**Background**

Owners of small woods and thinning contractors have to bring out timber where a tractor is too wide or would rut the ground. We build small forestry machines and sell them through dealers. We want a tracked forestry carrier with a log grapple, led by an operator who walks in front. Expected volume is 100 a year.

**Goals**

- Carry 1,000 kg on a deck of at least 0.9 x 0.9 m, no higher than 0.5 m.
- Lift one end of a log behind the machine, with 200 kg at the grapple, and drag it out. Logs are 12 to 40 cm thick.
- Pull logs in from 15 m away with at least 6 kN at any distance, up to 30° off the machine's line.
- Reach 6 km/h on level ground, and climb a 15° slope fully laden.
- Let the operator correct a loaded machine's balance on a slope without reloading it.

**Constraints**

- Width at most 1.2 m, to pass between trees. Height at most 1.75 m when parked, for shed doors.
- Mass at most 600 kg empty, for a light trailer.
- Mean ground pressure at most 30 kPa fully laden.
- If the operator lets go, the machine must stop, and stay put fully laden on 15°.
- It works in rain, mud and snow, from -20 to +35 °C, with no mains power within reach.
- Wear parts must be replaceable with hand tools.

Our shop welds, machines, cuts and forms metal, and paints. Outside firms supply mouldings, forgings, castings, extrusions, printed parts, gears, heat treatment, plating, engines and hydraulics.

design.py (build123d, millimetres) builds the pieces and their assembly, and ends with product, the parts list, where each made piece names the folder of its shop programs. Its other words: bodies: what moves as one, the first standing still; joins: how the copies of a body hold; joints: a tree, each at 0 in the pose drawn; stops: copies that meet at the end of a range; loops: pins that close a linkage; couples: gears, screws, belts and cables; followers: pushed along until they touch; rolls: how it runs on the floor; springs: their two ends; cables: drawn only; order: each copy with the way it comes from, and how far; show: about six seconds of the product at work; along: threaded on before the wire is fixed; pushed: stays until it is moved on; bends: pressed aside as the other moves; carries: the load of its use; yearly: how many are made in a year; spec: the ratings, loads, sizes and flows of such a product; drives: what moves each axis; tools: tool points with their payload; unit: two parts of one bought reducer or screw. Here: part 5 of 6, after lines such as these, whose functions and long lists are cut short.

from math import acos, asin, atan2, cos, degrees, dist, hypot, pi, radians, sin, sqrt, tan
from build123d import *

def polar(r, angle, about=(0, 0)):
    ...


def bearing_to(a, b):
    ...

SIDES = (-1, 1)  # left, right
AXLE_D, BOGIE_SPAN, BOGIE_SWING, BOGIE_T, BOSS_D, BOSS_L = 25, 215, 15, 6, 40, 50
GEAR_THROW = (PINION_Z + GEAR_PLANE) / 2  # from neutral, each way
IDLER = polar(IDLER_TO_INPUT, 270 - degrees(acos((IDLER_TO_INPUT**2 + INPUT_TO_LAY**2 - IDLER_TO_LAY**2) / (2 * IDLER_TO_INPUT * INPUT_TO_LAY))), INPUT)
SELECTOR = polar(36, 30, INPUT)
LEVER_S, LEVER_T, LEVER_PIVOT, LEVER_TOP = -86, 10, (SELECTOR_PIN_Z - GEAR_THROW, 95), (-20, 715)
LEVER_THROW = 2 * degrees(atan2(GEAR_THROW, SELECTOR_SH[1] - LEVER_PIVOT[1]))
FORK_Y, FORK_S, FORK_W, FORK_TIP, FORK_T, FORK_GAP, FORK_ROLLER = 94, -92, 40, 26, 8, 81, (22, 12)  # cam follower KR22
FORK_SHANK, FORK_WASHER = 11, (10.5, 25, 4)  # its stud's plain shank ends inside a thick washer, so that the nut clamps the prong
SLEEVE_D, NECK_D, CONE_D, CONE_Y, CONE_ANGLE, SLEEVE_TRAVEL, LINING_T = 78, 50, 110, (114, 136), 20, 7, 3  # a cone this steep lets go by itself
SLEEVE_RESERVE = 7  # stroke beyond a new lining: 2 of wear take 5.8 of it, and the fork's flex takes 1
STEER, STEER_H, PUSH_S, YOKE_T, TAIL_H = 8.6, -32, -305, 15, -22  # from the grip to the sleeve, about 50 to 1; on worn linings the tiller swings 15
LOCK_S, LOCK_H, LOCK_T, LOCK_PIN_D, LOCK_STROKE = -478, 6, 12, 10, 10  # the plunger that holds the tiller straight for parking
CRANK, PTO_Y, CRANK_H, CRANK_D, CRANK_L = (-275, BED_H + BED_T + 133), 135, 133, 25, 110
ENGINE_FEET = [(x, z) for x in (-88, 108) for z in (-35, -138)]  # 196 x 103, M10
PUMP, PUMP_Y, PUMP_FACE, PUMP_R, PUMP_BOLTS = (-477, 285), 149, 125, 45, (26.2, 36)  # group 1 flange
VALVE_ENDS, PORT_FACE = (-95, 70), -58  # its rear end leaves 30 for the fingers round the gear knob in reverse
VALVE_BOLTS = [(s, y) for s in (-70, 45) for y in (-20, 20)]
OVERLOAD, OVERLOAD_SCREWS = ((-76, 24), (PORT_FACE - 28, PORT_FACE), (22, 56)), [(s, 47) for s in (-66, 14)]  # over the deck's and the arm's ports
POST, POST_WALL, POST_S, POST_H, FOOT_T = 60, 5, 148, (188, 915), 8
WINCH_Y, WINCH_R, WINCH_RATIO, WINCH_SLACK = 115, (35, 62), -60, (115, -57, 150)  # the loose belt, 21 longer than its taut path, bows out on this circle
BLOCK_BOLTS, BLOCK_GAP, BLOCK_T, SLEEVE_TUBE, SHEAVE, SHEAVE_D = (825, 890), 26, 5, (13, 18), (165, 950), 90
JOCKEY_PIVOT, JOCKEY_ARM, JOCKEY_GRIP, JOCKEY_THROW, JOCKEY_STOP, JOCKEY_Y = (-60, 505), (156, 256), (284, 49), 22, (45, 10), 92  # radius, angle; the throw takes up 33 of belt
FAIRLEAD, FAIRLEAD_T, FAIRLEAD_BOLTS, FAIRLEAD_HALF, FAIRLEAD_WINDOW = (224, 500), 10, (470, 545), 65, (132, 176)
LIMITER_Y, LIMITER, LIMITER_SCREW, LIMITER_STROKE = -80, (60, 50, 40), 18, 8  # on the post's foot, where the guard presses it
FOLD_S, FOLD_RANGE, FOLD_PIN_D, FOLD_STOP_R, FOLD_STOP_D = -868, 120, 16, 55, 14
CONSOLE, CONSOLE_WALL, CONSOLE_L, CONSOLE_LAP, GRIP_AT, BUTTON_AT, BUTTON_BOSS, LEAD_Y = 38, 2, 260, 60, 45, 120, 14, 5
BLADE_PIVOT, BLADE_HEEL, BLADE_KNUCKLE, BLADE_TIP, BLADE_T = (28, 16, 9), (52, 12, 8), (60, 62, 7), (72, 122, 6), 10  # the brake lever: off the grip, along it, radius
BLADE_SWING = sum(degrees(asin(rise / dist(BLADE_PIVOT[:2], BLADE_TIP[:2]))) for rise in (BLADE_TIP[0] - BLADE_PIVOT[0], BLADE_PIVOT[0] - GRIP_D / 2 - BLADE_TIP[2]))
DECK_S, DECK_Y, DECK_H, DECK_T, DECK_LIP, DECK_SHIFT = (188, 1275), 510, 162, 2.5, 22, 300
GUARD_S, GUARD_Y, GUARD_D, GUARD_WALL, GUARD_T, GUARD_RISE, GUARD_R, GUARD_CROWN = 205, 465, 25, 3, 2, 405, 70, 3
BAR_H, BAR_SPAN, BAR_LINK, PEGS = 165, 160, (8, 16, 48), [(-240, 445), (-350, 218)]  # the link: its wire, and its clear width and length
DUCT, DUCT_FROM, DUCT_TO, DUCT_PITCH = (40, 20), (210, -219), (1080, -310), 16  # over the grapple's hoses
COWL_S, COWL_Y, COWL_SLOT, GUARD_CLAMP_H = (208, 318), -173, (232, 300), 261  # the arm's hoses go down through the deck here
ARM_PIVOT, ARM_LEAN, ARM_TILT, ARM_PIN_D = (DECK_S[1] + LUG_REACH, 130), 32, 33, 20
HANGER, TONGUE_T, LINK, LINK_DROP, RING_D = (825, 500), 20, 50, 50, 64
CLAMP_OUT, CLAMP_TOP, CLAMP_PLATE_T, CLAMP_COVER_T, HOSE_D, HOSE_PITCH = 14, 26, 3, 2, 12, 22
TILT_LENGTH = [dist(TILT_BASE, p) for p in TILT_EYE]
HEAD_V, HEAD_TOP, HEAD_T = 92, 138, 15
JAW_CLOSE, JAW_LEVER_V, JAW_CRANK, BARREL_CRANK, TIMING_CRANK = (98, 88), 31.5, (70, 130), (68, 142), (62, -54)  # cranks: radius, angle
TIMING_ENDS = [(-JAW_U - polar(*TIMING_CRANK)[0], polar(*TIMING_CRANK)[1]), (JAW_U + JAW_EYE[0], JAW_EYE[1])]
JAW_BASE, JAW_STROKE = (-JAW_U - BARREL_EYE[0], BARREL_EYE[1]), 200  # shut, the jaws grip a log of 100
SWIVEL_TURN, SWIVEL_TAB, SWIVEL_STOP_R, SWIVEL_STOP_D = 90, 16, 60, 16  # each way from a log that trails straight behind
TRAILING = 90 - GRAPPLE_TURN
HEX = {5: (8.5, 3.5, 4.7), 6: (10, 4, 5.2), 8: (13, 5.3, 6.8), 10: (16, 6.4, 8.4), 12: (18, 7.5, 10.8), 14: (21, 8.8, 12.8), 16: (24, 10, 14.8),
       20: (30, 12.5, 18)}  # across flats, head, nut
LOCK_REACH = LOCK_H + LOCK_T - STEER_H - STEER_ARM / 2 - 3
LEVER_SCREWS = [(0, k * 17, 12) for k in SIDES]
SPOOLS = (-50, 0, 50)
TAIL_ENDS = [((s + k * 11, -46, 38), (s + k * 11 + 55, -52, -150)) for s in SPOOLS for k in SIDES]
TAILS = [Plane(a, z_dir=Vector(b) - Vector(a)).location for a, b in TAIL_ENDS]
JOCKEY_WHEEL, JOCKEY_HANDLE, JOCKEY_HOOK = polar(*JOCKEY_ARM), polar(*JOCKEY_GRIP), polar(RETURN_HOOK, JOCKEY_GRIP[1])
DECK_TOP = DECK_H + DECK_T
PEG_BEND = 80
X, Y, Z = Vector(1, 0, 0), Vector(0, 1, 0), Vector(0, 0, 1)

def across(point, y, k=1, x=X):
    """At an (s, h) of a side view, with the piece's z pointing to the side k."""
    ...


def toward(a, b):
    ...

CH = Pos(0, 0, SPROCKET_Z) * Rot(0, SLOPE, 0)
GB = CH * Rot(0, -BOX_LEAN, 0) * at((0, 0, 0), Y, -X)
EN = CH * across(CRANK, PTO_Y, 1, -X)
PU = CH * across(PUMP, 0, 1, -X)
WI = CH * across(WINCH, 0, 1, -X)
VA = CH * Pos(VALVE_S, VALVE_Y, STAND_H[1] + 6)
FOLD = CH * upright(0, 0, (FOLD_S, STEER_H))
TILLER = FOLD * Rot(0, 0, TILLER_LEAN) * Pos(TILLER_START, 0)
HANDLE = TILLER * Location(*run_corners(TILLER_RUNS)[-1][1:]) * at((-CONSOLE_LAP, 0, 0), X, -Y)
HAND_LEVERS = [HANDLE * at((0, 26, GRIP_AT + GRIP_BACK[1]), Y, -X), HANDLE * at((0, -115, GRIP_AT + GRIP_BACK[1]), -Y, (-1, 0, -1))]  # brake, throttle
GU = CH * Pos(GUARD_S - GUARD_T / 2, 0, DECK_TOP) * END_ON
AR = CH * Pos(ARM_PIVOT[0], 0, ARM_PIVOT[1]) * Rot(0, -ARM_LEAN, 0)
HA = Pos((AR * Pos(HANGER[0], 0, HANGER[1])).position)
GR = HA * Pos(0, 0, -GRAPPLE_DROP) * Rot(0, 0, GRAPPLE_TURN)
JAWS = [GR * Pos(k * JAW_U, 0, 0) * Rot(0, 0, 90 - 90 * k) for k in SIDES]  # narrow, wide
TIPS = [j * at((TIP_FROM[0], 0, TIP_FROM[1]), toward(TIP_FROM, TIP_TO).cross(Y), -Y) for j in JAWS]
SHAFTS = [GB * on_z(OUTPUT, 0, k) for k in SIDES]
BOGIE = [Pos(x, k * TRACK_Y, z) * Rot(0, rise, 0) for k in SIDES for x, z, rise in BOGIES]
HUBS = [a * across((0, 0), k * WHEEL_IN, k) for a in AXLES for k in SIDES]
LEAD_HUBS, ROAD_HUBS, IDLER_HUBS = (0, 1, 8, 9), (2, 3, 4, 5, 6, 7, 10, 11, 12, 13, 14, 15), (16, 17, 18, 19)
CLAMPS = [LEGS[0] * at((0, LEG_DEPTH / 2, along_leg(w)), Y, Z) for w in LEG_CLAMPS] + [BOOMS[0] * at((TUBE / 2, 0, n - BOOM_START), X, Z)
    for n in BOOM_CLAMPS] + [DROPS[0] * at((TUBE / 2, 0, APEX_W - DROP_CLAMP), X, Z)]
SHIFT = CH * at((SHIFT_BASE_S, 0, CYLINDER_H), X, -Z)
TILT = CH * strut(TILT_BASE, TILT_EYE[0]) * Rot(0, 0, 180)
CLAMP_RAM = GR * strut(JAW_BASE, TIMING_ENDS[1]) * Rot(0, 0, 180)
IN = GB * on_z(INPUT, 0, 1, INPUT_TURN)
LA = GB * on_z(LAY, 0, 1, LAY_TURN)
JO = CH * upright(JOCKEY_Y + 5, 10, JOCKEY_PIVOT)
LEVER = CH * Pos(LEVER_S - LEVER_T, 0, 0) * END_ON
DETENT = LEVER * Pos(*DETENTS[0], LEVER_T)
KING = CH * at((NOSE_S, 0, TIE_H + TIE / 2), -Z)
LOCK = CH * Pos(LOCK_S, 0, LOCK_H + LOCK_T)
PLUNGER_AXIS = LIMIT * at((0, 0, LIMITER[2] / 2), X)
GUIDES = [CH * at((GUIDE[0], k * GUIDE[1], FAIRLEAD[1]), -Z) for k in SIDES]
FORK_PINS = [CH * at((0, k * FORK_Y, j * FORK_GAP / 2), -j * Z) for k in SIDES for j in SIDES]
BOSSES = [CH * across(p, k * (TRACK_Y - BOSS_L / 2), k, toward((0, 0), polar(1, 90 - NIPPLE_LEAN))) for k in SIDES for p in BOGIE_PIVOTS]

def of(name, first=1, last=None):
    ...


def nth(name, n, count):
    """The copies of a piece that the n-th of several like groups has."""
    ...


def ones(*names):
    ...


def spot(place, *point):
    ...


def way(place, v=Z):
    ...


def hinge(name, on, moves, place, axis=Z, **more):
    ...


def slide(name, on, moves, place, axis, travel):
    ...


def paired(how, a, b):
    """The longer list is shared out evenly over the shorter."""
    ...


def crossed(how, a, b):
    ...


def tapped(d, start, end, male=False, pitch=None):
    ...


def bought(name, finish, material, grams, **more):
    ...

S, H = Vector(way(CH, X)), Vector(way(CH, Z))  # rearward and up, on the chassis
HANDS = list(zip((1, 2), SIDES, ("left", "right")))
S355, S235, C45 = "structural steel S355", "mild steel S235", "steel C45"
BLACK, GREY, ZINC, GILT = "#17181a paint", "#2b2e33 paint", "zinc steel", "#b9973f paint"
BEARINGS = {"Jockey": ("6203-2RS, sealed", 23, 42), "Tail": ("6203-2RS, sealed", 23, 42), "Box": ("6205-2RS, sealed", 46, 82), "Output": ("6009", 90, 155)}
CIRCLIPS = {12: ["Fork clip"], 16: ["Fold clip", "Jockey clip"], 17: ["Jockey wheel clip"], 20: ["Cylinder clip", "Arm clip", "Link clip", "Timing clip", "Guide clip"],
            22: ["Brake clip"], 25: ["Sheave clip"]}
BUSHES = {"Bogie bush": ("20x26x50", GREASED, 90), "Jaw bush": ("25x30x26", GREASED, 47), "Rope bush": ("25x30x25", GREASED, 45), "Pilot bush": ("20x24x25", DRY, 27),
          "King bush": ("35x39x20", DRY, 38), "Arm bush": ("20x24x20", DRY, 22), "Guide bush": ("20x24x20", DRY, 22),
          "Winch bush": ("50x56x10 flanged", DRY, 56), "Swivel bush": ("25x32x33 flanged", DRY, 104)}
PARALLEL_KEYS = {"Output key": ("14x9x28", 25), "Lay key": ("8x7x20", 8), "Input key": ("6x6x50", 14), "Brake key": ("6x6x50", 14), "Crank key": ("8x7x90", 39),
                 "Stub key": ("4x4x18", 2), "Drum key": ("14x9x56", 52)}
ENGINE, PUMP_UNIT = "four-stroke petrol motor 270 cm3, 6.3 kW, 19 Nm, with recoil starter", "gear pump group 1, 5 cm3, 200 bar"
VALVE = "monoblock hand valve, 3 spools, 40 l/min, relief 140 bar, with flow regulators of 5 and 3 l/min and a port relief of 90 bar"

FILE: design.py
PLUNGER, INDEX_PLUNGER = "ball spring plunger M12 x 22, 80 N", "index plunger M20x1.5, pin 10, with rest position"
LIMITER_UNIT, FOLLOWER = "plunger-operated load limiting valve, 60 bar", "cam follower KR22-PP, sealed"
HOLD_TO_RUN = "hold-to-run lever for 22 mm handlebar, without latch, 12 mm of cable"
WINCH_UNIT = "planetary winch gearbox 60:1, reversing, with load brake, free spool and a slip clutch of 650 Nm"
FLANGE_UNIT = "flange bearing UCFL206"  # two set screws in its collar lock the shaft; they are not drawn
RAMS = {"Shift": ("40/25 x 300", 3600, 2200), "Tilt": ("50/25 x 100 with counterbalance valve 130 bar", 3300, 1600),
        "Jaw": ("50/25 x 200 with pilot check valve", 3400, 1900)}
UNITS = {
    "Track": bought("endless rubber track 380 x 45 x 64, fabric corded", "black rubber", "rubber NR", 19000),
    **{f"{name} {part} ring": bought(f"ball bearing {size}", "steel", "bearing steel 100Cr6", grams[i]) for name, (size, *grams) in BEARINGS.items()
       for i, part in enumerate(("inner", "outer"))},
    "Tolerance ring": bought("tolerance ring AN 47x14", "steel", "stainless spring steel 301", 7),
    "Idler bearing": bought("needle bearing HK1614-RS, sealed", "steel", "bearing steel 100Cr6", 13),
    "Fork pin": bought(FOLLOWER, "steel", "bearing steel 100Cr6", 22, threads=[tapped(10, (0, 0, -FORK_SHANK), (0, 0, -23), True, 1)]),
    "Fork roller": bought(FOLLOWER, "steel", "bearing steel 100Cr6", 24),
    "Fork washer": bought("washer DIN 7349 M10", ZINC, S235, 13),
    "Grease nipple": bought("grease nipple DIN 71412 A M6x1", ZINC, "free-cutting steel 11SMnPb30", 2.5, threads=[tapped(6, (0, 0, 0), (0, 0, -5.5), True)]),
    "Lock body": bought(INDEX_PLUNGER, ZINC, "free-cutting steel 11SMnPb30", 70, threads=[tapped(20, (0, 0, 0), (0, 0, -LOCK_REACH), True)]),
    "Lock pin": bought(INDEX_PLUNGER, "black plastic", C45, 50),
    "Limiter body": bought(LIMITER_UNIT, ZINC, "cast iron", 700),
    "Limiter plunger": bought(LIMITER_UNIT, "chrome", C45, 45),
    "Anchor pin": bought("grooved pin with neck DIN 1469 8x40", ZINC, "free-cutting steel 11SMnPb30", 15),
    "Fairlead clip": bought("spring clip (R-clip) DIN 11024, wire 4", ZINC, "spring steel", 13, flexible=True),
    "Bearing flange": bought(FLANGE_UNIT, BLACK, "cast iron", 720),
    "Bearing collar": bought(FLANGE_UNIT, "steel", "bearing steel 100Cr6", 180),
    "Output seal": bought("shaft seal DIN 3760 A 45x62x7", "black rubber", "rubber NBR", 16),
    "Shaft seal": bought("shaft seal DIN 3760 A 25x40x7 FKM", "black rubber", "rubber FKM", 9),
    "Selector seal": bought("rod seal 14x22x5", "black rubber", "rubber NBR", 2),
    "Plug washer": bought("sealing ring DIN 7603 A 12x18x1.5", "copper", "copper", 2),
    "Breather": bought("breather and filler plug M12", "brass", "brass C360", 35, threads=[tapped(12, (0, 0, 0), (0, 0, -14), True, 1.75)]),
    "Detent body": bought(PLUNGER, "blackened steel", "free-cutting steel 11SMnPb30", 13, threads=[tapped(12, (0, 0, 22.2), (0, 0, 0.2), True, 1.75)]),
    "Detent ball": bought(PLUNGER, "steel", "bearing steel 100Cr6", 2),
    "Selector pin": bought("spring pin ISO 8752 8x28", "blackened steel", "spring steel", 7),
    "Sprocket pin": bought("spring pin ISO 8752 12x55", "blackened steel", "spring steel", 31),
    "King washer": bought("washer DIN 9021 M16", ZINC, S235, 41),
    "Hub cap": bought("ribbed wheel cap 96, for a 56 bore", "#b9bfc0 plastic", "LDPE", 24),
    "Gear knob": bought("push-on ball knob 38", "black plastic", "PA6", 31),
    "Caliper": bought("spring-applied, cable-released floating disc brake caliper, 4.2 kN, sintered pads", "aluminium", "aluminium A380", 750),
    "Stop button": bought("engine stop button M22x1.5, mushroom head, latching, with lead, IP65", "#b01818 plastic", "PA6", 45,
                          threads=[tapped(22, (0, 0, 0), (0, 0, -BUTTON_BOSS), True)]),
    "Lever strap": bought("handlebar clamp strap 22", "black plastic", "aluminium A380", 19),
    "Brake perch": bought(HOLD_TO_RUN, "aluminium", "aluminium A380", 55, threads=[tapped(5, (0.75, y, z), (11, y, z)) for _, y, z in LEVER_SCREWS]),
    "Brake lever": bought(HOLD_TO_RUN, "aluminium", "aluminium A380", 75),
    "Throttle lever": bought("thumb throttle for 22 mm handlebar, sprung back to idle", "black plastic", "aluminium A380", 70,
                             threads=[tapped(5, (0.75, y, z), (11, y, z)) for _, y, z in LEVER_SCREWS]),
    "Engine": bought(ENGINE, "#8d9094 paint", "aluminium A380", 17600, threads=[tapped(10, (x, -CRANK_H, z), (x, 22 - CRANK_H, z)) for x, z in ENGINE_FEET]),
    "Fan housing": bought(ENGINE, BLACK, "steel DC01", 2000),
    "Fuel tank": bought(ENGINE, "#e6e4dc paint", "steel DC01", 1700),
    "Muffler": bought(ENGINE, BLACK, "steel DC01", 1900),
    "Air cleaner": bought(ENGINE, "black plastic", "PP", 700),
    "Crankshaft": bought(ENGINE, "steel", C45, 1100, threads=[tapped(10, (0, 0, CRANK_L), (0, 0, CRANK_L - 28))]),
    "Crank pulley": bought("V-pulley A 90, bore 25", "blackened steel", "cast iron", 700),
    "Pump pulley": bought("V-pulley A 90, bore 12", "blackened steel", "cast iron", 750),
    "Take-off pulley": bought("V-pulley A 70, bore 22", "blackened steel", "cast iron", 420),
    "Winch pulley": bought("V-pulley A 124, bore 12", "blackened steel", "cast iron", 1200),
    "Driving pulley": bought("variator driving pulley 160 with centrifugal clutch and engine-braking freewheel, bore 25", ZINC, "steel DC01", 2800),
    "Driven pulley": bought("variator driven pulley 190, torque sensing, bore 22", ZINC, "steel DC01", 2300),
    "Pulley washer": bought("washer DIN 440 M10", ZINC, S235, 19),
    "Variator belt": bought("variator belt 19 x 11", "black rubber", "rubber CR", 190),
    **{name: bought("weld nut DIN 929 M8", BLACK, S235, 5, threads=[tapped(8, (0, 0, 0), (0, 0, HEX[8][2]))]) for name in ("Tank nut", "Belly nut", "Duct nut")},
    "Pump belt": bought("cogged wedge belt XPA 13 x 10 x 690", "black rubber", "rubber CR", 85),
    "Winch belt": bought("wrapped clutching V-belt A27, 13 x 8, 736 outside", "black rubber", "rubber CR", 75),
    "Pump": bought(PUMP_UNIT, "aluminium", "aluminium 6061-T6", 1100),
    "Pump shaft": bought(PUMP_UNIT, "steel", C45, 130, threads=[tapped(10, (0, 0, 13.5), (0, 0, 29), True)]),
    "Return filter": bought("return filter 25 micron, M20x1.5", "aluminium", "aluminium A380", 850,
                            threads=[tapped(20, (0, 0, 0), (0, 0, -14), True)]),
    "Filler cap": bought("breather cap with dipstick M20x1.5", "black plastic", "PA6", 25, threads=[tapped(20, (0, 0, 0), (0, 0, -12), True)]),
    "Drain plug": bought("screw plug DIN 910 M20x1.5", ZINC, S235, 65, threads=[tapped(20, (0, 0, 0), (0, 0, -14), True)]),
    "Suction union": bought("suction union M20x1.5 with strainer", ZINC, S235, 130, threads=[tapped(20, (0, 0, 0), (0, 0, -14), True)]),
    "Valve": bought(VALVE, "#3d4234 paint", "cast iron", 5200,
                    threads=[tapped(8, (*p, 0), (*p, 18)) for p in VALVE_BOLTS] + [tapped(8, (s, 25, 95), (s, 9, 95)) for s in SPOOLS]
                    + [tapped(12, spot(p, 0, 0, 14), spot(p)) for p in TAILS] + [tapped(6, (s, PORT_FACE, h), (s, PORT_FACE + 16, h)) for s, h in OVERLOAD_SCREWS]),
    "Overload valve": bought("pilot-operated crane overload valve, flanged, for three ports, 90 / 60 / 40 bar", "#3d4234 paint", "cast iron", 600),
    "Valve lever": bought("valve lever M8 x 350", ZINC, S235, 120, threads=[tapped(8, (0, 0, 0), (0, -12, 0), True)]),
    "Valve knob": bought("push-on tapered knob 24 x 36", "black plastic", "PA6", 13),
    "Valve tail": bought("hose standpipe M12x1.5 x 195", ZINC, S235, 150, threads=[tapped(12, (0, 0, 14), (0, 0, 0), True)]),
    "Winch gearbox": bought(WINCH_UNIT, BLACK, "aluminium A380", 3900),
    "Winch input": bought(WINCH_UNIT, "steel", C45, 290, threads=[tapped(10, (0, 0, 13.5), (0, 0, 29), True)]),
    "Winch shaft": bought(WINCH_UNIT, "steel", C45, 1750),
    "Wound rope": bought("wire rope 6 mm x 20 m", ZINC, "steel C45", 2300),
    "Rope hook": bought("eye hook grade 80, 1.1 t", "#d9a21b paint", "alloy steel 42CrMo4", 400),
    "Lifting ring": bought("weld-on round ring 8 x 56", BLACK, S355, 79),
    **{f"{name} plug": bought(f"ribbed tube plug {size}", "black plastic", "LDPE", grams)
       for name, size, grams in (("Post", "60 x 60", 13), ("Boom", "40 x 40", 6), ("Console", "38 x 38 with cable grommet", 7))},
    "Clamp plate": bought("weld plate DIN 3015-3 with M6 boss", BLACK, S235, 23, threads=[tapped(6, (0, 0, 3 * CLAMP_PLATE_T), (0, 0, 0))]),
    "Hose clamp": bought("twin hose clamp DIN 3015-3 for 12 mm", "black plastic", "PP", 25),
    "Clamp cover": bought("cover plate DIN 3015-3", ZINC, S235, 17),
    "Spiral guard": bought("spiral hose guard 29 x 32", "#d6c637 plastic", "HDPE", 19, flexible=True),
    "Bar link": bought("welded long link 8 x 48", ZINC, S355, 55),
    **{f"{name} {part}": bought(f"double-acting hydraulic cylinder {size}, 200 bar", finish, S355, grams[i]) for name, (size, *grams) in RAMS.items()
       for i, (part, finish) in enumerate((("barrel", BLACK), ("rod", "chrome")))},
    **{name: bought(f"plain bush {size}, {kind}", "bronze", "phosphor bronze", grams) for name, (size, kind, grams) in BUSHES.items()},
    **{name: bought(f"parallel key DIN 6885 A {size}", "steel", C45, grams) for name, (size, grams) in PARALLEL_KEYS.items()},
    **{name: bought(f"circlip DIN 471 {d}", "blackened steel", "spring steel", round(d * d / 250, 1), flexible=True) for d, names in CIRCLIPS.items() for name in names},
}

WHEELS = dict(zip(LEAD_HUBS + ROAD_HUBS + IDLER_HUBS, of("Lead wheel", 1, 4) + of("Road wheel", 1, 12) + of("Idler wheel", 1, 4)))
SPACERS = of("Wheel spacer", 1, 16) + of("Idler spacer", 1, 4)
BOGIE_NAMES = [f"{hand} {end} bogie" for hand in ("left", "right") for end in ("front", "rear")]
DECK_WELDMENT = (of("Runner", 1, 2) + of("Deck rib", 1, 3) + of("Lug", 1, 4) + of("Lug", 7, 10) + of("Corner lug", 1, 2) + of("Corner strap", 1, 2)
                 + of("Hood post", 1, 4) + of("Peg", 1, 2) + of("Clamp plate", 6, 7) + of("Duct nut", 1, 8)
                 + ones("Floor rib", "Rear beam", "Centre beam", "Left panel", "Right panel", "Deck floor", "Guard hoop", "Guard sheet"))
BODIES = {
    "chassis": of("Side plate", 1, 2),
    **{name: nth("Bogie plate", n, 2) + nth("Axle", n, 2) + of("Bogie pin", n) + of("Bogie flag", n) + of("Bogie screw", n) + nth("Wheel inner ring", n, 8)
       + nth("Wheel spacer", n, 4) + nth("Axle washer", n, 4) + nth("Axle nut", n, 4) for n, name in enumerate(BOGIE_NAMES, 1)},
    **{f"wheel {i + 1}": [WHEELS[i], *nth("Wheel outer ring", i + 1, 2), *nth("Tolerance ring", i + 1, 2), *of("Hub cap", i + 1)] for i in range(len(HUBS))},
    **{f"{hand} sprockets": of("Drive shaft", n) + nth("Sprocket hub", n, 2) + nth("Sprocket", n, 2) + nth("Sprocket pin", n, 2) + of("Bearing collar", n)
       + of("Clutch spring", n) for n, _, hand in HANDS},
    **{f"{hand} sleeve": of("Clutch sleeve", n) for n, _, hand in HANDS},
    **{f"{hand} fork": nth("Fork prong", n, 2) + of("Fork web", n) + of("Fork tail", n) + nth("Fork pin", n, 2) + nth("Fork washer", n, 2)
       + nth("Fork nut", n, 2) for n, _, hand in HANDS},
    **{f"fork roller {n}": of("Fork roller", n) for n in range(1, 5)},
    "output": ones("Output shaft", "Output key", "Output wheel") + of("Output inner ring", 1, 2) + of("Pilot bush", 1, 2),
    "lay": ones("Lay shaft", "Forward wheel", "Reverse wheel", "Brake key", "Brake disc", "Brake clip") + of("Lay key", 1, 2) + of("Box inner ring", 1, 2),
    "idler": ones("Idler gear") + of("Idler bearing", 1, 2),
    "input": ones("Input shaft", "Tail inner ring", "Take-off pulley", "Driven pulley") + of("Input key", 1, 2)
    + ["Box inner ring-3", "Pulley washer-2", "Pulley bolt-2"],
    "pinion": ones("Sliding pinion"),
    "selector": ones("Selector", "Selector pin"),
    "gear lever": ones("Gear lever", "Gear knob"),
    "detent": ones("Detent ball"),
    "crank": ones("Crankshaft", "Crank key", "Crank pulley", "Driving pulley", "Pulley washer", "Pulley bolt"),
    "pump rotor": ones("Pump shaft", "Pump pulley", "Stub key", "Stub nut"),
    "winch input": ones("Winch input", "Winch pulley") + ["Stub key-2", "Stub nut-2"],
    "drum": ones("Winch shaft", "Drum key", "Drum core", "Wound rope") + of("Drum flange", 1, 2) + of("Rope screw", 1, 2),
    "jockey": ones("Jockey lever", "Jockey stud", "Jockey grip", "Jockey inner ring", "Jockey wheel clip", "Anchor pin"),
    "jockey wheel": ones("Jockey outer ring"),
    "sheave": ones("Sheave", "Rope bush"),
    "lock": ones("Lock pin"),
    "limiter": ones("Limiter plunger"),
    "steering arm": ones("Steering arm", "Steering yoke", "King boss", "Fold boss") + of("Steering adjuster", 1, 2) + of("Adjuster nut", 1, 2)
    + of("King bush", 1, 2),
    "tiller": ones("Tiller socket", "Tiller tube", "Console", "Console plug", "Fold pin", "Fold clip", "Stop button", "Button boss", "Brake perch", "Throttle lever")
    + of("Lever strap", 1, 2) + of("Lever screw", 1, 4)
    + of("Tiller cheek", 1, 2) + of("Fold stop", 1, 2) + of("Grip loop", 1, 2),
    "brake lever": ones("Brake lever"),
    "deck": DECK_WELDMENT + of("Corner bolt", 1, 4) + of("Corner nut", 1, 4) + of("Hood screw", 1, 4) + of("Bar nut", 1, 4) + of("Cylinder pin", 2, 3)
    + of("Cylinder clip", 2, 3) + of("Hinge pin", 1, 2) + of("Foot pin", 1, 2) + of("Arm clip", 1, 4) + of("Hose clamp", 6, 7) + of("Clamp bolt", 6, 7)
    + of("Clamp cover", 6, 7) + of("Duct foot", 1, 8) + of("Duct screw", 1, 8)
    + ones("Hose duct", "Hose cowl", "Hood", "Lashing bar", "Bar link", "Rope hook", "Shift rod"),
    "fairlead roller": ones("Fairlead roller") + of("Rope bush", 2, 3),
    **{f"{hand} guide": of("Guide roller", n) + nth("Guide bush", n, 2) for n, _, hand in HANDS},
    "tilt barrel": ones("Tilt barrel"),
    "tilt rod": ones("Tilt rod"),
    "arm": ones("Base beam", "Lower rung", "Upper rung", "Tongue", "Lifting ring") + of("Lug", 5, 6) + ["Cylinder pin-4", "Cylinder clip-4"]
    + [copy for name in ("Leg", "Boom", "Drop", "Foot block", "Diagonal", "Knee brace", "Nose brace", "Boom spacer", "Boom plug", "Hinge arm") for copy in of(name, 1, 2)]
    + of("Arm bush", 1, 3) + of("Clamp plate", 1, 5) + of("Hose clamp", 1, 5) + of("Clamp cover", 1, 5) + of("Clamp bolt", 1, 5) + ones("Spiral guard"),
    "link": ones("Cross link", "Link pin", "Link clip"),
    "swivel": ones("Swivel body", "Swivel tab", "Swivel bush", "Swivel pin") + of("Swivel ear", 1, 2) + ["Link clip-2"],
    "head": ones("Swivel stem", "Swivel washer", "Swivel nut", "Head top") + of("Head side", 1, 2) + of("Swivel stop", 1, 2) + of("Jaw boss", 1, 4) + of("Jaw bush", 1, 4),
    "narrow jaw": ones("Narrow tip", "Narrow tube", "Timing pin", "Timing clip", "Barrel pin", "Jaw pin", "Jaw flag", "Jaw bolt") + of("Jaw side", 1, 2)
    + of("Grease nipple", 7, 8) + of("Tip pad", 1, 2) + of("Tip bolt", 1, 4) + of("Narrow lever", 1, 2) + ["Timing clip-3"],
    "wide jaw": ones("Wide tip", "Wide tube", "Wide jaw pin") + of("Jaw side", 3, 4) + of("Grease nipple", 9, 10) + of("Tip pad", 3, 4) + of("Tip bolt", 5, 8) + of("Wide lever", 1, 2)
    + ["Timing pin-2", "Timing clip-2", "Jaw flag-2", "Jaw bolt-2"],
    "timing links": of("Timing link", 1, 2),
    "jaw barrel": ones("Jaw barrel"),
    "jaw rod": ones("Jaw rod"),
}

# All welds are MAG fillets, made in jigs before paint or zinc. The gearbox's halves meet on anaerobic sealant.
WALLS, LEG_PAIR, BOOM_PAIR, DROP_PAIR = (of(name, 1, 2) for name in ("Side plate", "Leg", "Boom", "Drop"))
PANELS = ones("Left panel", "Right panel")
WELDED_ALL_TO_ALL = [
    (WALLS, of("Cross tube", 1, 2) + of("Tie tube", 1, 2) + ones("Nose tube", "Engine bed")), (of("Track beam", 1, 2), of("Cross tube", 1, 2)),
    (ones("Cradle"), ones("Tie tube", "Cross tube")),
    (of("Runner", 1, 2), of("Deck rib", 1, 3) + ones("Floor rib", "Rear beam", "Centre beam")),
    (PANELS, of("Deck rib", 1, 3) + ones("Rear beam", "Guard hoop", "Guard sheet")), (ones("Deck floor"), of("Deck rib", 1, 2) + ones("Floor rib")),
    (LEG_PAIR, ones("Base beam", "Lower rung", "Upper rung")), (of("Diagonal", 1, 2), ones("Base beam", "Lower rung")), (BOOM_PAIR, of("Boom spacer", 1, 2)),
    (DROP_PAIR, ones("Tongue")),
]
WELDED = [
    (of("Keel", 1, 2), of("Track beam", 1, 2)), (of("Keel", 1, 2), of("Pivot boss", 1, 4)), (ones("Nose tube"), ones("Kingpin", "Lock lug")),
    *[(of(name, 1, 2), of(rib, 1, 4)) for name in ("Keel", "Track beam") for rib in ("Front rib", "Rear rib")],
    (["Pivot boss-1", "Pivot boss-3"], of("Front rib", 1, 4)), (["Pivot boss-2", "Pivot boss-4"], of("Rear rib", 1, 4)),
    (of("Track beam", 1, 2), of("Beam collar", 1, 2)), (of("Track beam", 1, 2), of("Track skid", 1, 2)), (of("Bogie pin", 1, 4), of("Bogie flag", 1, 4)),
    (ones("Belly plate"), of("Belly cheek", 1, 2)), (of("Belly cheek", 1, 2), of("Belly nut", 1, 4)),
    (ones("Engine bed"), ones("Pump plate")), (WALLS, of("Fork bracket", 1, 2)),
    (ones("Cross tube"), of("Shift lug", 1, 2)), (WALLS[:1], ones("Lever bracket", "Valve stand")), (WALLS[1:], of("Cover post", 1, 2)),
    (ones("Valve stand"), ones("Valve shelf")),
    (of("Idler slide", 1, 2), of("Idler cheek", 1, 4)), (of("Idler axle", 1, 2), of("Idler cheek", 1, 4)), (of("Sprocket hub", 1, 4), of("Sprocket", 1, 4)),
    (of("Idler slide", 1, 2), of("Slide lug", 1, 2)), (of("Slide lug", 1, 2), of("Idler cheek", 1, 4)),
    (of("Fork web", 1, 2), of("Fork prong", 1, 4)), (of("Fork web", 1, 2), of("Fork tail", 1, 2)),
    (ones("Steering arm"), ones("King boss", "Fold boss")), (ones("King boss"), ones("Steering yoke")), (ones("Skid bar"), of("Skid core", 1, 2)),
    (ones("Tiller socket"), of("Tiller cheek", 1, 2) + ones("Tiller tube")), (ones("Console"), of("Grip loop", 1, 2) + ones("Tiller tube", "Button boss")),
    (ones("Cover band"), ones("Cover floor", "Cover face", "Shroud face")), (ones("Cover floor"), ones("Cover face")),
    (ones("Shroud face"), ones("Shroud band")), (ones("Post foot"), of("Foot plate", 1, 2)),

    (ones("Tank trough"), of("Tank port", 1, 3) + ones("Tank lid")), (ones("Tank lid"), of("Tank nut", 1, 4) + of("Tank port", 4)),
    (ones("Post"), of("Post sleeve", 1, 4) + ones("Post foot", "Winch back")), (ones("Winch back"), ones("Drive cheek", "Bush cheek")),
    (ones("Bush cheek"), ones("Jockey pivot", "Jockey stop")), (of("Fairlead cheek", 1, 2), of("Guide lug", 1, 2)), (ones("Fairlead floor"), of("Fairlead cheek", 1, 2)),
    (ones("Hose duct"), of("Duct foot", 1, 6)), (ones("Hose cowl"), of("Duct foot", 7, 8)),
    (ones("Left panel"), of("Duct nut", 1, 6)), (ones("Deck floor"), of("Duct nut", 7, 8)),
    (ones("Drum core"), of("Drum flange", 1, 2)), (ones("Jockey lever"), ones("Jockey stud", "Jockey grip")), (ones("Centre beam"), of("Lug", 1, 4)),
    (ones("Rear beam"), of("Lug", 7, 10) + of("Corner lug", 1, 2) + of("Corner strap", 1, 2)),
    (of("Corner lug", 1, 2), of("Corner strap", 1, 2)), (of("Runner", 1, 2), ["Hood post-1", "Hood post-3", "Hood post-2", "Hood post-4"]),
    (ones("Guard sheet"), of("Peg", 1, 2) + of("Clamp plate", 6, 7) + ones("Guard hoop")),
    (LEG_PAIR, of("Foot block", 1, 2)), (LEG_PAIR, BOOM_PAIR), (BOOM_PAIR, DROP_PAIR), (ones("Upper rung"), of("Knee brace", 1, 2)), (BOOM_PAIR, of("Knee brace", 1, 2)),
    (BOOM_PAIR, of("Nose brace", 1, 2)),
    (DROP_PAIR, of("Nose brace", 1, 2)), (["Boom spacer-2"], ones("Lifting ring")), (ones("Base beam"), of("Hinge arm", 1, 2) + of("Lug", 5, 6)),
    (ones("Swivel body"), of("Swivel ear", 1, 2) + ones("Swivel tab")), (ones("Leg", "Boom"), of("Clamp plate", 1, 4)), (ones("Drop"), of("Clamp plate", 5)),
    (ones("Head top"), of("Head side", 1, 2) + of("Swivel stop", 1, 2) + ones("Swivel stem")), (of("Jaw side", 1, 4), of("Tip pad", 1, 4)),
    (ones("Narrow tube", "Wide tube"), of("Jaw side", 1, 4)), (of("Head side", 1, 2), ["Jaw boss-1", "Jaw boss-3", "Jaw boss-2", "Jaw boss-4"]),
    (ones("Jaw pin", "Wide jaw pin"), of("Jaw flag", 1, 2)),
    (ones("Narrow tube", "Wide tube"), of("Narrow lever", 1, 2) + of("Wide lever", 1, 2)),
]
PRESSED = [
    (of("Pivot boss", 1, 4), of("Bogie bush", 1, 4)), ([WHEELS[i] for i in range(len(HUBS))], of("Tolerance ring", 1, 40)),
    (of("Tolerance ring", 1, 40), of("Wheel outer ring", 1, 40)), ([WHEELS[i] for i in range(len(HUBS))], of("Hub cap", 1, 20)),
    (ones("Left case"), of("Case dowel", 1, 2) + ones("Output seal", "Output outer ring", "Selector seal")),
    (ones("Right case"), ["Output seal-2", "Output outer ring-2", "Idler pin-1", *of("Shaft seal", 1, 2)]),
    (ones("Output shaft"), ones("Output wheel") + of("Output inner ring", 1, 2) + of("Pilot bush", 1, 2)),
    (ones("Lay shaft"), ones("Forward wheel", "Reverse wheel") + of("Box inner ring", 1, 2)),
    (ones("Input shaft"), ["Box inner ring-3", "Tail inner ring-1"]), (ones("Idler gear"), of("Idler bearing", 1, 2)), (ones("Selector"), ones("Selector pin")),
    (ones("Gear lever"), ones("Gear knob")), (of("Valve lever", 1, 3), of("Valve knob", 1, 3)),
    (of("Sprocket hub", 1, 4), of("Sprocket pin", 1, 4)), (ones("King boss"), of("King bush", 1, 2)),
    (ones("Bush cheek"), ones("Winch bush")), (ones("Jockey lever", "Bush cheek"), of("Anchor pin", 1, 2)),
    (ones("Sheave"), ones("Rope bush")), (ones("Fairlead roller"), of("Rope bush", 2, 3)), (of("Guide roller", 1, 2), of("Guide bush", 1, 4)),
    (of("Hinge arm", 1, 2) + ones("Tongue"), of("Arm bush", 1, 3)), (ones("Swivel body"), ones("Swivel bush")),
    (of("Jaw boss", 1, 4), of("Jaw bush", 1, 4)),
    (ones("Post", "Console") + BOOM_PAIR, ones("Post plug", "Console plug") + of("Boom plug", 1, 2)),
]
JOINS = [
    *[join for a, b in WELDED_ALL_TO_ALL + [(nth("Bogie plate", n, 2), nth("Axle", n, 2)) for n in range(1, 5)] + [(of("Tiller cheek", 1, 2), of("Fold stop", 1, 2))]
      for join in crossed("weld", a, b)],
    *[join for a, b in WELDED for join in paired("weld", a, b)],
    *[join for a, b in PRESSED for join in paired("press", a, b)],
    *paired("glue", of("Brake cup", 1, 2), of("Brake lining", 1, 2)),
    ["Wound rope-1", "Drum core-1", "linked"],
    ["Bar link-1", "Lashing bar-1", "linked"],
    ["Rope hook-1", "Peg-2", "linked"],  # stowed, it only hangs on the peg by its eye
]

HANGER_PITCH, HANGER_ROLL = [-74.9, 109.6], [-91.3, 90]  # until the swivel meets the tongue, or the link's pin
FORK_SWING = degrees(asin((SLEEVE_TRAVEL + SLEEVE_RESERVE) / -FORK_S))  # with what the lining may wear
JOINTS = [
    *[hinge(f"{hand} track", "chassis", f"{hand} sprockets", GB, -Z) for _, _, hand in HANDS],
    slide("deck shift", "chassis", "deck", SHIFT, Z, DECK_SHIFT),
    hinge("arm tilt", "deck", "arm", AR, Y, range=[0, ARM_TILT]),
    hinge("hanger pitch", "arm", "link", HA, Y, range=HANGER_PITCH, holds_by="load", after={"grapple swivel": TRAILING}),  # turned aside, the open jaws meet the legs first
    hinge("hanger roll", "link", "swivel", HA * Pos(0, 0, -LINK_DROP), X, range=HANGER_ROLL, holds_by="load"),
    hinge("grapple swivel", "swivel", "head", GR * Pos(0, 0, HEAD_TOP), range=[TRAILING - SWIVEL_TURN, TRAILING + SWIVEL_TURN], holds_by="hand"),
    hinge("grapple", "head", "narrow jaw", JAWS[0], Y, range=[0, JAW_CLOSE[0]]),
    hinge("wide jaw", "head", "wide jaw", JAWS[1], Y, range=[0, JAW_CLOSE[1] + 1]),
    hinge("timing links", "narrow jaw", "timing links", GR * across(TIMING_ENDS[0], 0)),
    hinge("jaw barrel", "narrow jaw", "jaw barrel", CLAMP_RAM, Y),
    slide("jaw ram", "jaw barrel", "jaw rod", CLAMP_RAM, Z, JAW_STROKE),
    hinge("tilt barrel", "deck", "tilt barrel", TILT, Y),
    slide("tilt ram", "tilt barrel", "tilt rod", TILT, Z, TILT_LENGTH[1] - TILT_LENGTH[0]),
    hinge("winch", "chassis", "drum", WI),
    hinge("winch input", "chassis", "winch input", WI * Pos(0, 0, WINCH_Y)),
    hinge("winch lever", "chassis", "jockey", JO, range=[0, JOCKEY_THROW]),
    hinge("jockey wheel", "jockey", "jockey wheel", JO * Pos(*JOCKEY_WHEEL)),
    hinge("sheave", "chassis", "sheave", CH * across(SHEAVE, POST / 2)),
    hinge("fairlead roller", "chassis", "fairlead roller", CH * across(FAIRLEAD, 0)),
    *[hinge(f"{hand} guide", "chassis", f"{hand} guide", place) for (_, _, hand), place in zip(HANDS, GUIDES)],
    hinge("steering", "chassis", "steering arm", KING, -Z, range=[-STEER, STEER]),
    {**slide("steering lock", "chassis", "lock", LOCK, -Z, LOCK_STROKE), "holds_by": ones("Lock pin", "Lock body")},
    slide("limiter", "chassis", "limiter", PLUNGER_AXIS, Z, LIMITER_STROKE),
    hinge("tiller fold", "steering arm", "tiller", FOLD, range=[0, FOLD_RANGE], holds_by="hand"),
    hinge("brake lever", "tiller", "brake lever", HAND_LEVERS[0] * Pos(BLADE_PIVOT[0], 0, BLADE_PIVOT[1]), -Y, range=[0, BLADE_SWING], holds_by="hand"),
    *[hinge(f"{hand} fork", "chassis", f"{hand} fork", CH * Pos(FORK_S, k * FORK_Y, 0), k * Z, range=[0, FORK_SWING]) for _, k, hand in HANDS],
    *[slide(f"{hand} clutch", f"{hand} sprockets", f"{hand} sleeve", GB, k * Z, SLEEVE_TRAVEL + SLEEVE_RESERVE) for _, k, hand in HANDS],
    *[hinge(f"fork roller {i + 1}", f"{HANDS[i // 2][2]} fork", f"fork roller {i + 1}", place * Pos(0, 0, FORK_ROLLER[1] / 2)) for i, place in enumerate(FORK_PINS)],
    hinge("output shaft", "chassis", "output", GB, -Z),
    hinge("lay shaft", "chassis", "lay", LA, -Z),
    hinge("idler gear", "chassis", "idler", GB * Pos(*IDLER), -Z),
    hinge("input shaft", "chassis", "input", IN, -Z),
    hinge("crankshaft", "chassis", "crank", EN, -Z),
    hinge("pump", "chassis", "pump rotor", PU * Pos(0, 0, PUMP_Y), -Z),
    hinge("gear lever", "chassis", "gear lever", LEVER * Pos(*LEVER_PIVOT), range=[0, LEVER_THROW], holds_by=["Detent ball-1", "Gear lever-1"]),
    slide("detent", "chassis", "detent", DETENT, Z, 2),
    slide("selector", "chassis", "selector", GB * Pos(*SELECTOR), -Z, 2 * GEAR_THROW),
    slide("pinion", "input", "pinion", IN, -Z, 2 * GEAR_THROW),
    *[hinge(name, "chassis", name, place, Y, range=[-BOGIE_SWING, BOGIE_SWING], holds_by="load") for name, place in zip(BOGIE_NAMES, BOGIE)],
    *[hinge(f"wheel {i + 1}", (BOGIE_NAMES + ["chassis"])[i // 4], f"wheel {i + 1}", Pos(hub.position), -Y) for i, hub in enumerate(HUBS)],
]


def put(copies, towards=None, travel=0):
    return {"put": copies, **({"from": [round(c, 6) for c in Vector(towards).normalized()], "travel": travel} if travel else {})}


def led(copies, *moves):
    return {"put": copies, "path": [[round(c, 3) for c in move] for move in moves]}


def wound(copy):
    """A belt or track is endless: it is laid over its wheels while they are set slack."""
    return {"put": [copy], "in_place": "wound"}


def group(name, steps, towards=None, travel=0):
    return [{"group": name, "steps": steps}, put([f"@{name}"], towards, travel)]


def sides(name, count, travel, inward=False):
    """The copies of each side in turn, from that side."""
    return [put(nth(name, n, count), (-k if inward else k) * Y, travel) for n, k, _ in HANDS]


def wheel_steps(i):
    out, n = SIDES[i % 2] * Y, i + 1
    bearing = lambda m, side, travel: [put(of("Tolerance ring", m), side, travel), put(of("Wheel inner ring", m) + of("Wheel outer ring", m), side, travel)]
    steps = [put([WHEELS[i]]), *bearing(2 * n - 1, -out, 30), put([SPACERS[i]], out, 130), *bearing(2 * n, out, 50)]
    return [*group(f"wheel {n}", steps, out, 150), put(of("Axle washer", n), out, 40), put(of("Axle nut", n), out, 35), put(of("Hub cap", n), out, 30)]


def bogie_steps(n):
    k = SIDES[n > 2]
    inner, outer = ([i for i in range(4 * n - 4, 4 * n) if SIDES[i % 2] == side] for side in (-k, k))
    axles, plates = nth("Axle", n, 2), nth("Bogie plate", n, 2)
    steps = [put(plates[:1]), put(axles, Y, 220), put(plates[1:], Y, 180), *[step for i in inner for step in wheel_steps(i)]]
    return [*group(BOGIE_NAMES[n - 1], steps, -Z, 220), *group(f"bogie pin {n}", [put(of("Bogie pin", n)), put(of("Bogie flag", n), k * Y, 10)], k * Y, 80),
            put(of("Bogie screw", n), k * Y, 15), *[step for i in outer for step in wheel_steps(i)]]


def idler_steps(n, k):
    cheeks = nth("Idler cheek", n, 2)
    steps = [put(of("Idler axle", n)), put(cheeks[:1], -Y, 120), put(cheeks[1:], Y, 120), put(of("Idler slide", n), H, 50), put(of("Slide lug", n), -H, 50),
             put(of("Jack rod", n), -S, 25), put(of("Jack nut", 2 * n - 1), -S, 70), *wheel_steps(14 + 2 * n), *wheel_steps(15 + 2 * n)]
    return [*group(f"idler {n}", steps, S, 320), led(of("Jack nut", 2 * n), -38 * S, -40 * H)]


def fork_steps(n, k):
    prongs = nth("Fork prong", n, 2)
    steps = [put(of("Fork web", n)), put(prongs[:1], -H, 20), put(prongs[1:], H, 20), put(of("Fork tail", n), -S, 20),
             *[step for i, j in enumerate(SIDES) for step in (led(of("Fork pin", 2 * n - 1 + i) + of("Fork roller", 2 * n - 1 + i), -j * 25 * H, 50 * S),
                                                          put(of("Fork washer", 2 * n - 1 + i), j * H, 20), put(of("Fork nut", 2 * n - 1 + i), j * H, 20))]]
    return [{"group": f"fork {n}", "steps": steps}, led([f"@fork {n}"], -k * 45 * Y, -220 * H), put(of("Fork pivot", n), -H, 110), put(of("Fork clip", n), H, 6)]


def drive_steps(n, k):
    out, cross = k * Y, way(SHAFTS[0], X)
    sprocket = lambda m: [put(of("Sprocket hub", m)), put(of("Sprocket", m), out, 40)]
    return [put(of("Clutch sleeve", n), out, 90),
            *group(f"cup {n}", [put(of("Brake cup", n)), put(of("Brake lining", n), -out, 30)], out, 45), put(nth("Cup bolt", n, 4), out, 30),
            *[led(nth("Cup nut", 2 * n - i, 2), -16 * out, (1 - 2 * i) * k * 105 * H, 150 * out) for i in (0, 1)], put(of("Clutch spring", n), out, 30),
            *group(f"sprocket {2 * n - 1}", sprocket(2 * n - 1), -S, 220), put(of("Drive shaft", n), out, 320), put(of("Sprocket pin", 2 * n - 1), cross, 60),
            put(of("Bearing flange", n) + of("Bearing collar", n), out, 130), put(nth("Flange bolt", n, 2), out, 45), put(nth("Flange nut", n, 2), -out, 22),
            *group(f"sprocket {2 * n}", sprocket(2 * n), out, 60), put(of("Sprocket pin", 2 * n), cross, 60)]


def jaw_steps(n, name):
    v, out = Vector(way(JAWS[n - 1], Y)), way(JAWS[n - 1], X)
    both = lambda piece, first, travel: [put(of(piece, first + i), k * v, travel) for i, k in enumerate(SIDES)]
    return [put(of(f"{name} tube")), *both(f"{name} lever", 1, 100), *both("Jaw side", 2 * n - 1, 20), put(nth("Tip pad", n, 2), out, 40),
            put(of(f"{name} tip"), out, 40), put(nth("Tip bolt", n, 4), way(TIPS[n - 1]), 25)]


def jaw_pin_steps(n, name):
    return [*group(f"jaw pin {n}", [put(ones(name)), put(of("Jaw flag", n), -V, 12)], -V, 280), put(of("Jaw bolt", n), -V, 20),
            *[put(of("Grease nipple", 5 + 2 * n + i), k * V, 10) for i, k in enumerate(SIDES)]]


bearing = lambda name, n=1: of(f"{name} inner ring", n) + of(f"{name} outer ring", n)
KEY_UP = {name: way(place, X) for name, place in (("output", GB), ("lay", LA), ("input", IN), ("engine", EN))}
CHASSIS_STEPS = [
    put(ones("Cross tube")), *sides("Side plate", 1, 190), put(["Cross tube-2"], -Y, 500), put(of("Tie tube", 1, 2) + ones("Nose tube"), -H, 180),
    put(ones("Kingpin"), -H, 50), put(ones("Lock lug"), -S, 20), put(ones("Cradle"), -H, 220),
    put(of("Shift lug", 1, 2), H, 130), put(of("Fork bracket", 1, 2), -H, 160), put(ones("Lever bracket"), H, 60), put(ones("Engine bed"), H, 20),
    put(ones("Pump plate"), H, 20),
    put(of("Cover post", 1, 2), Y, 20), put(ones("Valve stand"), -Y, 20), put(ones("Valve shelf"), H, 20), *sides("Track beam", 1, 20), put(of("Keel", 1, 2), -H, 170),
    *sides("Pivot boss", 2, 40), *[put([f"{rib}-{n}", f"{rib}-{n + 2}"], k * Y, 30) for rib in ("Front rib", "Rear rib") for n, k, _ in HANDS],
    put(of("Beam collar", 1, 2), S, 20), put(of("Track skid", 1, 2), H, 20), *sides("Bogie bush", 2, 55),
    *[put(of("Grease nipple", n), way(place, X), 10) for n, place in enumerate(BOSSES, 1)], *sides("Slide shoe", 2, 20, True), *sides("Shoe screw", 4, 50),
    *[led(nth(name, n, 4), -k * 25 * Y, 150 * H) for name in ("Shoe washer", "Shoe nut") for n, k, _ in HANDS],
]
GEARBOX_STEPS = [
    put(ones("Left case")), put(of("Case dowel", 1, 2), Y, 20), put(ones("Output seal"), Y, 80), put(ones("Selector seal"), -Y, 10),
    put(of("Plug washer", 1, 2), -Y, 10), put(ones("Breather", "Oil plug"), -Y, 20),
    *group("shafts", [
        *group("output", [put(ones("Output shaft")), put(ones("Output key"), KEY_UP["output"], 15), put(ones("Output wheel"), -Y, 100), put(bearing("Output"), -Y, 40),
                          put(bearing("Output", 2), Y, 40), *sides("Pilot bush", 1, 40)]),
        *group("lay", [put(ones("Lay shaft")), put(of("Lay key", 1, 2), KEY_UP["lay"], 10), put(ones("Forward wheel"), Y, 45), put(ones("Reverse wheel"), -Y, 45),
                       put(bearing("Box"), -Y, 20), put(bearing("Box", 2), Y, 20)], way(GB, Y), 110),
        *group("input", [put(ones("Input shaft")), put(ones("Sliding pinion"), -Y, 100), put(bearing("Tail"), -Y, 15),
                         put(ones("Selector"), way(GB, Vector(*polar(1, 30))), 40)], way(GB, Y), 60),
    ], Y, 100),
    *group("right case", [put(ones("Right case")), put(["Output seal-2", *of("Shaft seal", 1, 2)], -Y, 80), put(bearing("Box", 3), -Y, 70),
                          *group("idler", [put(ones("Idler gear")), *sides("Idler bearing", 1, 20)], -Y, 50), put(ones("Idler pin"), -Y, 70)], Y, 260),
    put(of("Case screw", 1, 8), Y, 30), put(of("Plug washer", 3, 4), Y, 10), put(of("Oil plug", 2, 3), Y, 20),
    put(of("Input key", 1, 2), KEY_UP["input"], 10), put(ones("Brake key"), KEY_UP["lay"], 10),
    put(ones("Brake disc"), Y, 70), put(ones("Brake clip"), Y, 6), put(ones("Caliper"), way(GB, X), 90),
    put(of("Caliper screw", 1, 2), Y, 30),
]
STEERING_STEPS = [
    put(ones("Steering arm")), put(ones("King boss"), S, 20), put(ones("Fold boss"), Y, 50), put(ones("Steering yoke"), S, 20),
    put(ones("King bush"), H, 25), put(["King bush-2"], -H, 25), *sides("Steering adjuster", 1, 35), *sides("Adjuster nut", 1, 15, True),
]
TILLER_STEPS = [
    put(ones("Tiller socket")), put(["Tiller cheek-2"], -Y, 20), put(["Tiller cheek-1"], Y, 20), put(of("Fold stop", 1, 2), Y, 70),
    put(ones("Tiller tube"), way(TILLER, X), 70), put(ones("Console"), way(HANDLE), 70),
    *[put(of("Grip loop", n), way(HANDLE, k * Y), 20) for n, k, _ in HANDS], put(ones("Button boss"), way(HANDLE, -Y), 20),
    put(ones("Stop button"), way(HANDLE, -Y), 50), put(ones("Console plug"), way(HANDLE), 15),
    *[step for n, (unit, place) in enumerate(zip((ones("Brake perch", "Brake lever"), ones("Throttle lever")), HAND_LEVERS), 1)
      for step in (put(unit, way(place, X), 30), put(of("Lever strap", n), way(place, -X), 30), put(nth("Lever screw", n, 2), way(place, -X), 25))],
]
POST_STEPS = [
    put(ones("Post foot")), *sides("Foot plate", 1, 20), put(ones("Post"), H, 20), put(ones("Winch back"), -S, 20), put(ones("Drive cheek", "Bush cheek"), -S, 20),
    put(ones("Jockey pivot", "Jockey stop"), Y, 20), put(of("Post sleeve", 1, 4), Y, 65), put(ones("Post plug"), H, 15), put(ones("Winch bush"), -Y, 20),
    put(["Anchor pin-2"], Y, 20),
    *group("drum", [put(ones("Drum core")), *sides("Drum flange", 1, 15), put(of("Rope screw", 1, 2), S, 20), wound("Wound rope-1")], -S, 200),
    *group("winch gearbox", [put(ones("Winch gearbox", "Winch input", "Winch shaft")), put(ones("Drum key"), -S, 10), put(["Stub key-2"], -S, 10)], -Y, 150),
    put(of("Winch bolt", 1, 4), -Y, 25),
    *group("jockey", [put(ones("Jockey lever")), put(ones("Jockey stud", "Jockey grip", "Anchor pin"), Y, 30), put(bearing("Jockey"), Y, 20),
                      put(ones("Jockey wheel clip"), Y, 6)], Y, 70),
    put(ones("Jockey clip"), Y, 6), put(ones("Return spring"), Y, 25), put(ones("Winch pulley"), Y, 45), put(["Stub nut-2"], Y, 20),
    put(ones("Block cheek"), Y, 20), put(ones("Block spacer"), Y, 20), *group("sheave", [put(ones("Sheave")), put(ones("Rope bush"), Y, 30)], Y, 20),
    put(["Block cheek-2"], Y, 20), put(of("Block bolt", 1, 2), Y, 135), put(of("Block nut", 1, 2), -Y, 40),
    put(ones("Sheave pin"), -Y, 45), put(ones("Sheave clip"), Y, 6), put(["Grease nipple-5"], Y, 10),
    *group("fairlead", [put(ones("Fairlead floor")), put(of("Fairlead cheek", 1, 2), H, 20), put(of("Guide lug", 1, 2), H, 20)], S, 70),
    *[step for n, _, hand in HANDS
      for step in group(f"{hand} guide", [put(of("Guide roller", n)), put(of("Guide bush", 2 * n - 1), H, 25), put(of("Guide bush", 2 * n), -H, 25)], S, 50)],
    put(of("Guide pin", 1, 2), H, 160), put(of("Guide clip", 1, 2), -H, 6),
    put(of("Fairlead bolt", 1, 2), Y, 105), put(of("Fairlead nut", 1, 2), -Y, 25),
    *group("fairlead roller", [put(ones("Fairlead roller")), put(["Rope bush-2"], Y, 30), put(["Rope bush-3"], -Y, 30)], H, 130),
    put(ones("Fairlead pin"), Y, 100), put(ones("Fairlead clip"), H, 40), put(["Grease nipple-6"], Y, 10),
    put(ones("Limiter body", "Limiter plunger"), H, 30), put(of("Limiter screw", 1, 2), H, 55),
]
DECK_STEPS = [
    put(ones("Rear beam")), put(of("Runner", 1, 2), -S, 20), put(ones("Centre beam"), -H, 80), put(of("Deck rib", 1, 3) + ones("Floor rib"), H, 20),
    put(of("Lug", 1, 4), -H, 80),
    put(of("Lug", 7, 10), S, 20), put(of("Corner strap", 1, 2), -S, 20),
    *sides("Corner lug", 1, 20), put(of("Hood post", 1, 4), H, 30), put(ones("Right panel"), H, 60),
    *group("left panel", [put(ones("Left panel")), put(of("Duct nut", 1, 6), -H, 20)], H, 60),
    *group("floor", [put(ones("Deck floor")), put(of("Duct nut", 7, 8), -H, 20)], H, 60), put(ones("Guard hoop"), H, 20),
    put(ones("Guard sheet"), -S, 30), put(of("Peg", 1, 2), S, 20),
    *[put(of(name, 6, 7), -S, 40) for name in ("Clamp plate", "Hose clamp", "Clamp cover", "Clamp bolt")],
    put(of("Corner bolt", 1, 4), H, 35), put(of("Corner nut", 1, 4), -H, 22),
    *group("lashing bar", [put(ones("Lashing bar")), put(ones("Bar link"), -S, 45), put(["Bar nut-2", "Bar nut-4"], -S, 30)], S, 20),
    put(["Bar nut-1", "Bar nut-3"], -S, 20),
]
N, W = way(AR, X), Vector(way(AR, Z))  # along the boom, and up the legs
ARM_STEPS = [
    put(ones("Base beam")), put(of("Diagonal", 1, 2), W, 20), put(ones("Lower rung"), W, 20), *sides("Leg", 1, 20),
    put(ones("Upper rung"), N, 50), put(of("Foot block", 1, 2) + of("Hinge arm", 1, 2), -W, 20),
    put(of("Lug", 5, 6), W, 20), put(BOOM_PAIR, W, 20), put(of("Boom spacer", 1, 2), W, 40), put(DROP_PAIR, N, 50),
    *[led(of("Knee brace", n), k * 36 * Y, 60 * Vector(N)) for n, k, _ in HANDS],
    *sides("Nose brace", 1, 50), put(ones("Tongue"), -W, 130), put(ones("Lifting ring"), N, 20),
    *[put(of("Clamp plate", n), way(place), 20) for n, place in enumerate(CLAMPS, 1)],
    put(of("Boom plug", 1, 2), -Vector(N), 15), put(of("Arm bush", 1, 3), Y, 25),
    *[put(of(name, n), way(place), 40) for n, place in enumerate(CLAMPS, 1) for name in ("Hose clamp", "Clamp cover", "Clamp bolt")],
]
U, V = Vector(way(GR, X)), Vector(way(GR, Y))  # across the jaws, and along their pins
HEAD_STEPS = [
    put(ones("Head top")), put(ones("Swivel stem"), -Z, 90), put(ones("Head side"), -V, 20), put(["Head side-2"], V, 20), put(of("Swivel stop", 1, 2), Z, 20),
    *[put([f"{name}-{n}", f"{name}-{n + 2}"], k * V, 35) for name in ("Jaw boss", "Jaw bush") for n, k, _ in HANDS],
    *group("swivel", [put(ones("Swivel body")), put(of("Swivel ear", 1, 2), Z, 20), put(ones("Swivel tab"), Y, 20), put(ones("Swivel bush"), Z, 170)], Z, 70),
    put(ones("Swivel washer"), Z, 140), put(ones("Swivel nut"), Z, 140),
]
GRAPPLE_STEPS = [
    *group("narrow jaw", jaw_steps(1, "Narrow")), put(ones("Jaw barrel", "Jaw rod"), U, 100), put(ones("Barrel pin"), -V, 190), put(["Timing clip-3"], V, 6),
    *group("wide jaw", jaw_steps(2, "Wide"), U, 200),
    put(of("Timing link", 1, 2), -Z, 220), put(of("Timing pin", 1, 2), -V, 200), put(of("Timing clip", 1, 2), V, 6), *group("head", HEAD_STEPS, Z, 220),
    *jaw_pin_steps(1, "Jaw pin"), *jaw_pin_steps(2, "Wide jaw pin"),
    put(ones("Cross link"), Z, 60), put(ones("Swivel pin"), X, 80), put(["Link clip-2"], -X, 6),
]
ORDER = [
    *CHASSIS_STEPS, *[step for n, k, _ in HANDS for step in fork_steps(n, k)],
    *group("gearbox", GEARBOX_STEPS, H, 420), put(of("Mount screw", 1, 4), Y, 45), *[step for n, k, _ in HANDS for step in drive_steps(n, k)],
    *group("belly plate", [put(ones("Belly plate")), *sides("Belly cheek", 1, 20), *sides("Belly nut", 2, 20, True)], -H, 100), *sides("Belly bolt", 2, 20),
    *[step for n in range(1, 5) for step in bogie_steps(n)], *[step for n, k, _ in HANDS for step in idler_steps(n, k)], wound("Track-1"), wound("Track-2"),
    *group("gear lever", [put(ones("Gear lever")), put(ones("Gear knob"), way(LEVER, Vector(*polar(1, bearing_to(LEVER_PIVOT, LEVER_TOP)))), 30)], -S, 20),
    put(ones("Selector pin"), -S, 35),
    put(ones("Lever bolt"), -S, 40), put(ones("Lever spring"), S, 20), put(ones("Lever nut"), S, 20), put(ones("Detent body", "Detent ball"), S, 20),
    put(ones("Detent nut"), S, 20),
    *group("steering arm", STEERING_STEPS, -H, 120), put(ones("King washer"), -H, 30), put(ones("King nut"), -H, 30),
    *group("skid bar", [put(ones("Skid bar")), put(of("Skid core", 1, 2), S, 130)], -H, 60), *sides("Skid bolt", 2, 50), *sides("Skid nut", 2, 20, True),
    *group("post", POST_STEPS, H, 120), *sides("Post bolt", 3, 35),
    *[step for n, k, _ in HANDS for step in (led(nth("Post nut", n, 3)[:2], -k * 20 * Y, 160 * S, 200 * H), led(of("Post nut", 3 * n), -k * 20 * Y, -30 * S, 60 * H, k * 200 * Y))],
    put(ones("Engine", "Fan housing", "Fuel tank", "Muffler", "Air cleaner", "Crankshaft"), H, 500), led(of("Engine bolt", 1, 4), -30 * H, -400 * S),
    *group("oil tank", [put(ones("Tank trough")), put(ones("Tank lid"), H, 160), put(of("Tank port", 1, 3), -S, 20), put(["Tank port-4"], H, 20),
                        put(of("Tank nut", 1, 4), -H, 100)], -S, 300),
    *sides("Tank bolt", 2, 25), led(ones("Filler cap"), 82 * H, -200 * S), led(ones("Lock body", "Lock pin"), 30 * H, -150 * S, 200 * Y),
    put(ones("Pump", "Pump shaft"), -Y, 60), put(of("Pump washer", 1, 4), Y, 20), put(of("Pump bolt", 1, 4), Y, 40),
    put(of("Pump washer", 5, 8), -Y, 90), put(of("Pump nut", 1, 4), -Y, 90), put(ones("Crank key", "Stub key"), KEY_UP["engine"], 10),
    put(ones("Crank pulley", "Pump pulley"), Y, 115), put(ones("Stub nut"), Y, 20), wound("Pump belt-1"),
    put(ones("Return filter", "Suction union", "Drain plug"), -S, 20),
    put(ones("Take-off pulley"), Y, 160), wound("Winch belt-1"),
    put(ones("Driving pulley", "Driven pulley"), Y, 130), put(of("Pulley washer", 1, 2), Y, 20), put(of("Pulley bolt", 1, 2), Y, 30), wound("Variator belt-1"),
    *group("belt cover", [put(ones("Cover band")), put(ones("Cover face"), Y, 20), put(ones("Cover floor"), -H, 20), put(ones("Shroud face"), H, 20),
                          put(ones("Shroud band"), -Y, 20)], Y, 200),
    put(of("Cover bolt", 1, 2), Y, 20),
    put(ones("Valve"), H, 30), put(of("Valve tail", 1, 6), way(VA * TAILS[0]), 25), put(of("Valve lever", 1, 3), Y, 20), put(of("Valve bolt", 1, 4), -H, 25),
    put(of("Valve knob", 1, 3), Y, 30), put(ones("Overload valve"), -Y, 20), put(of("Overload screw", 1, 2), -Y, 45),
    put(ones("Shift barrel", "Shift rod"), H, 60), put(ones("Cylinder pin"), -Y, 60), put(ones("Cylinder clip"), Y, 6), *group("deck", DECK_STEPS, S, 1000),
    led(["Cylinder pin-2"], -58 * Y, 150 * H), put(["Cylinder clip-2"], Y, 6),
    put(ones("Tilt barrel", "Tilt rod"), H, 200), led(["Cylinder pin-3"], -58 * Y, 200 * H), put(["Cylinder clip-3"], Y, 6),
    *group("arm", ARM_STEPS, S, 120), *sides("Hinge pin", 1, 50), *sides("Foot pin", 1, 100),
    *[put([f"Arm clip-{n}", f"Arm clip-{n + 2}"], -k * Y, 6) for n, k, _ in HANDS],
    led(["Cylinder pin-4"], -58 * Y, 150 * Vector(N)), put(["Cylinder clip-4"], Y, 6), put(ones("Hood"), H, 60), put(of("Hood screw", 1, 4), H, 20),
    *group("grapple", GRAPPLE_STEPS, -Z, 70), put(ones("Link pin"), -Y, 60), put(ones("Link clip"), Y, 6),
    *[step for name, feet in (("Hose duct", (1, 6)), ("Hose cowl", (7, 8)))
      for step in ({"group": name.lower(), "steps": [put(ones(name)), put(of("Duct foot", *feet), H, 25)]}, led([f"@{name.lower()}"], 40 * H, 40 * S, -450 * Y))],
    put(of("Duct screw", 1, 8), H, 20), wound("Spiral guard-1"),
    {**put(ones("Rope hook"), way(CH, toward((0, 0), polar(1, PEG_BEND))), 50),
     "turn": {"at": spot(GU, PEGS[1][0], PEGS[1][1] + 28, GUARD_T + 42), "axis": [0, -1, 0], "angle": PEG_BEND}},
    *group("tiller", TILLER_STEPS, -S, 120), put(ones("Fold pin"), -Y, 65), put(ones("Fold clip"), Y, 6),
]


def cable(d, finish, *legs):
    """Each leg is a body, a frame and points in it; the cable passes each point midway between its neighbours' directions."""
    marks = [(body, Vector(spot(place, *p))) for body, place, points in legs for p in points]
    runs = [(b - a).normalized() for (_, a), (_, b) in zip(marks, marks[1:])]
    ways = [(a + b).normalized() for a, b in zip(runs[:1] + runs, runs + runs[-1:])]
    return {"d": d, "finish": finish, "through": [[body, [round(c, 1) for c in p], [round(c, 3) for c in v]] for (body, p), v in zip(marks, ways)]}


def from_valve(n):
    a, b = (Vector(p) for p in TAIL_ENDS[n])
    return "chassis", VA, [tuple(b), tuple(b + (b - a) / 8)]


def through_gate(n):
    """The hose of the n-th tail swings in a loop, high above the track, to its clamp on the guard, and goes down to the gate."""
    k, lane = SIDES[n % 2 < 1], (COWL_Y, DUCT_FROM[1])[n > 3]
    s, y, front = HOSE_PITCH * (n - 3.5), lane + k * HOSE_PITCH / 2, GUARD_S - GUARD_T / 2 - CLAMP_OUT
    clamp, swing, laid = DECK_TOP + GUARD_CLAMP_H, y - 22 - 8 * (5 - n), lane + k * DUCT_PITCH / 2
    return [from_valve(n), ("chassis", CH, [(s - 86, swing - 40, 395), (s - 22, swing - 34, 316), (s / 2 + 54, swing - 16, 395)]),
            ("deck", CH, [(75, y - 10, clamp + 70), (135, y, clamp + 115), (front, y, clamp + 50), (front, y, clamp + 14), (front, y, clamp - 30), (front - 7, y, LAID + 110),
                          (front - 14, laid, LAID + 46), (GUARD_S, laid, LAID + 5)])]
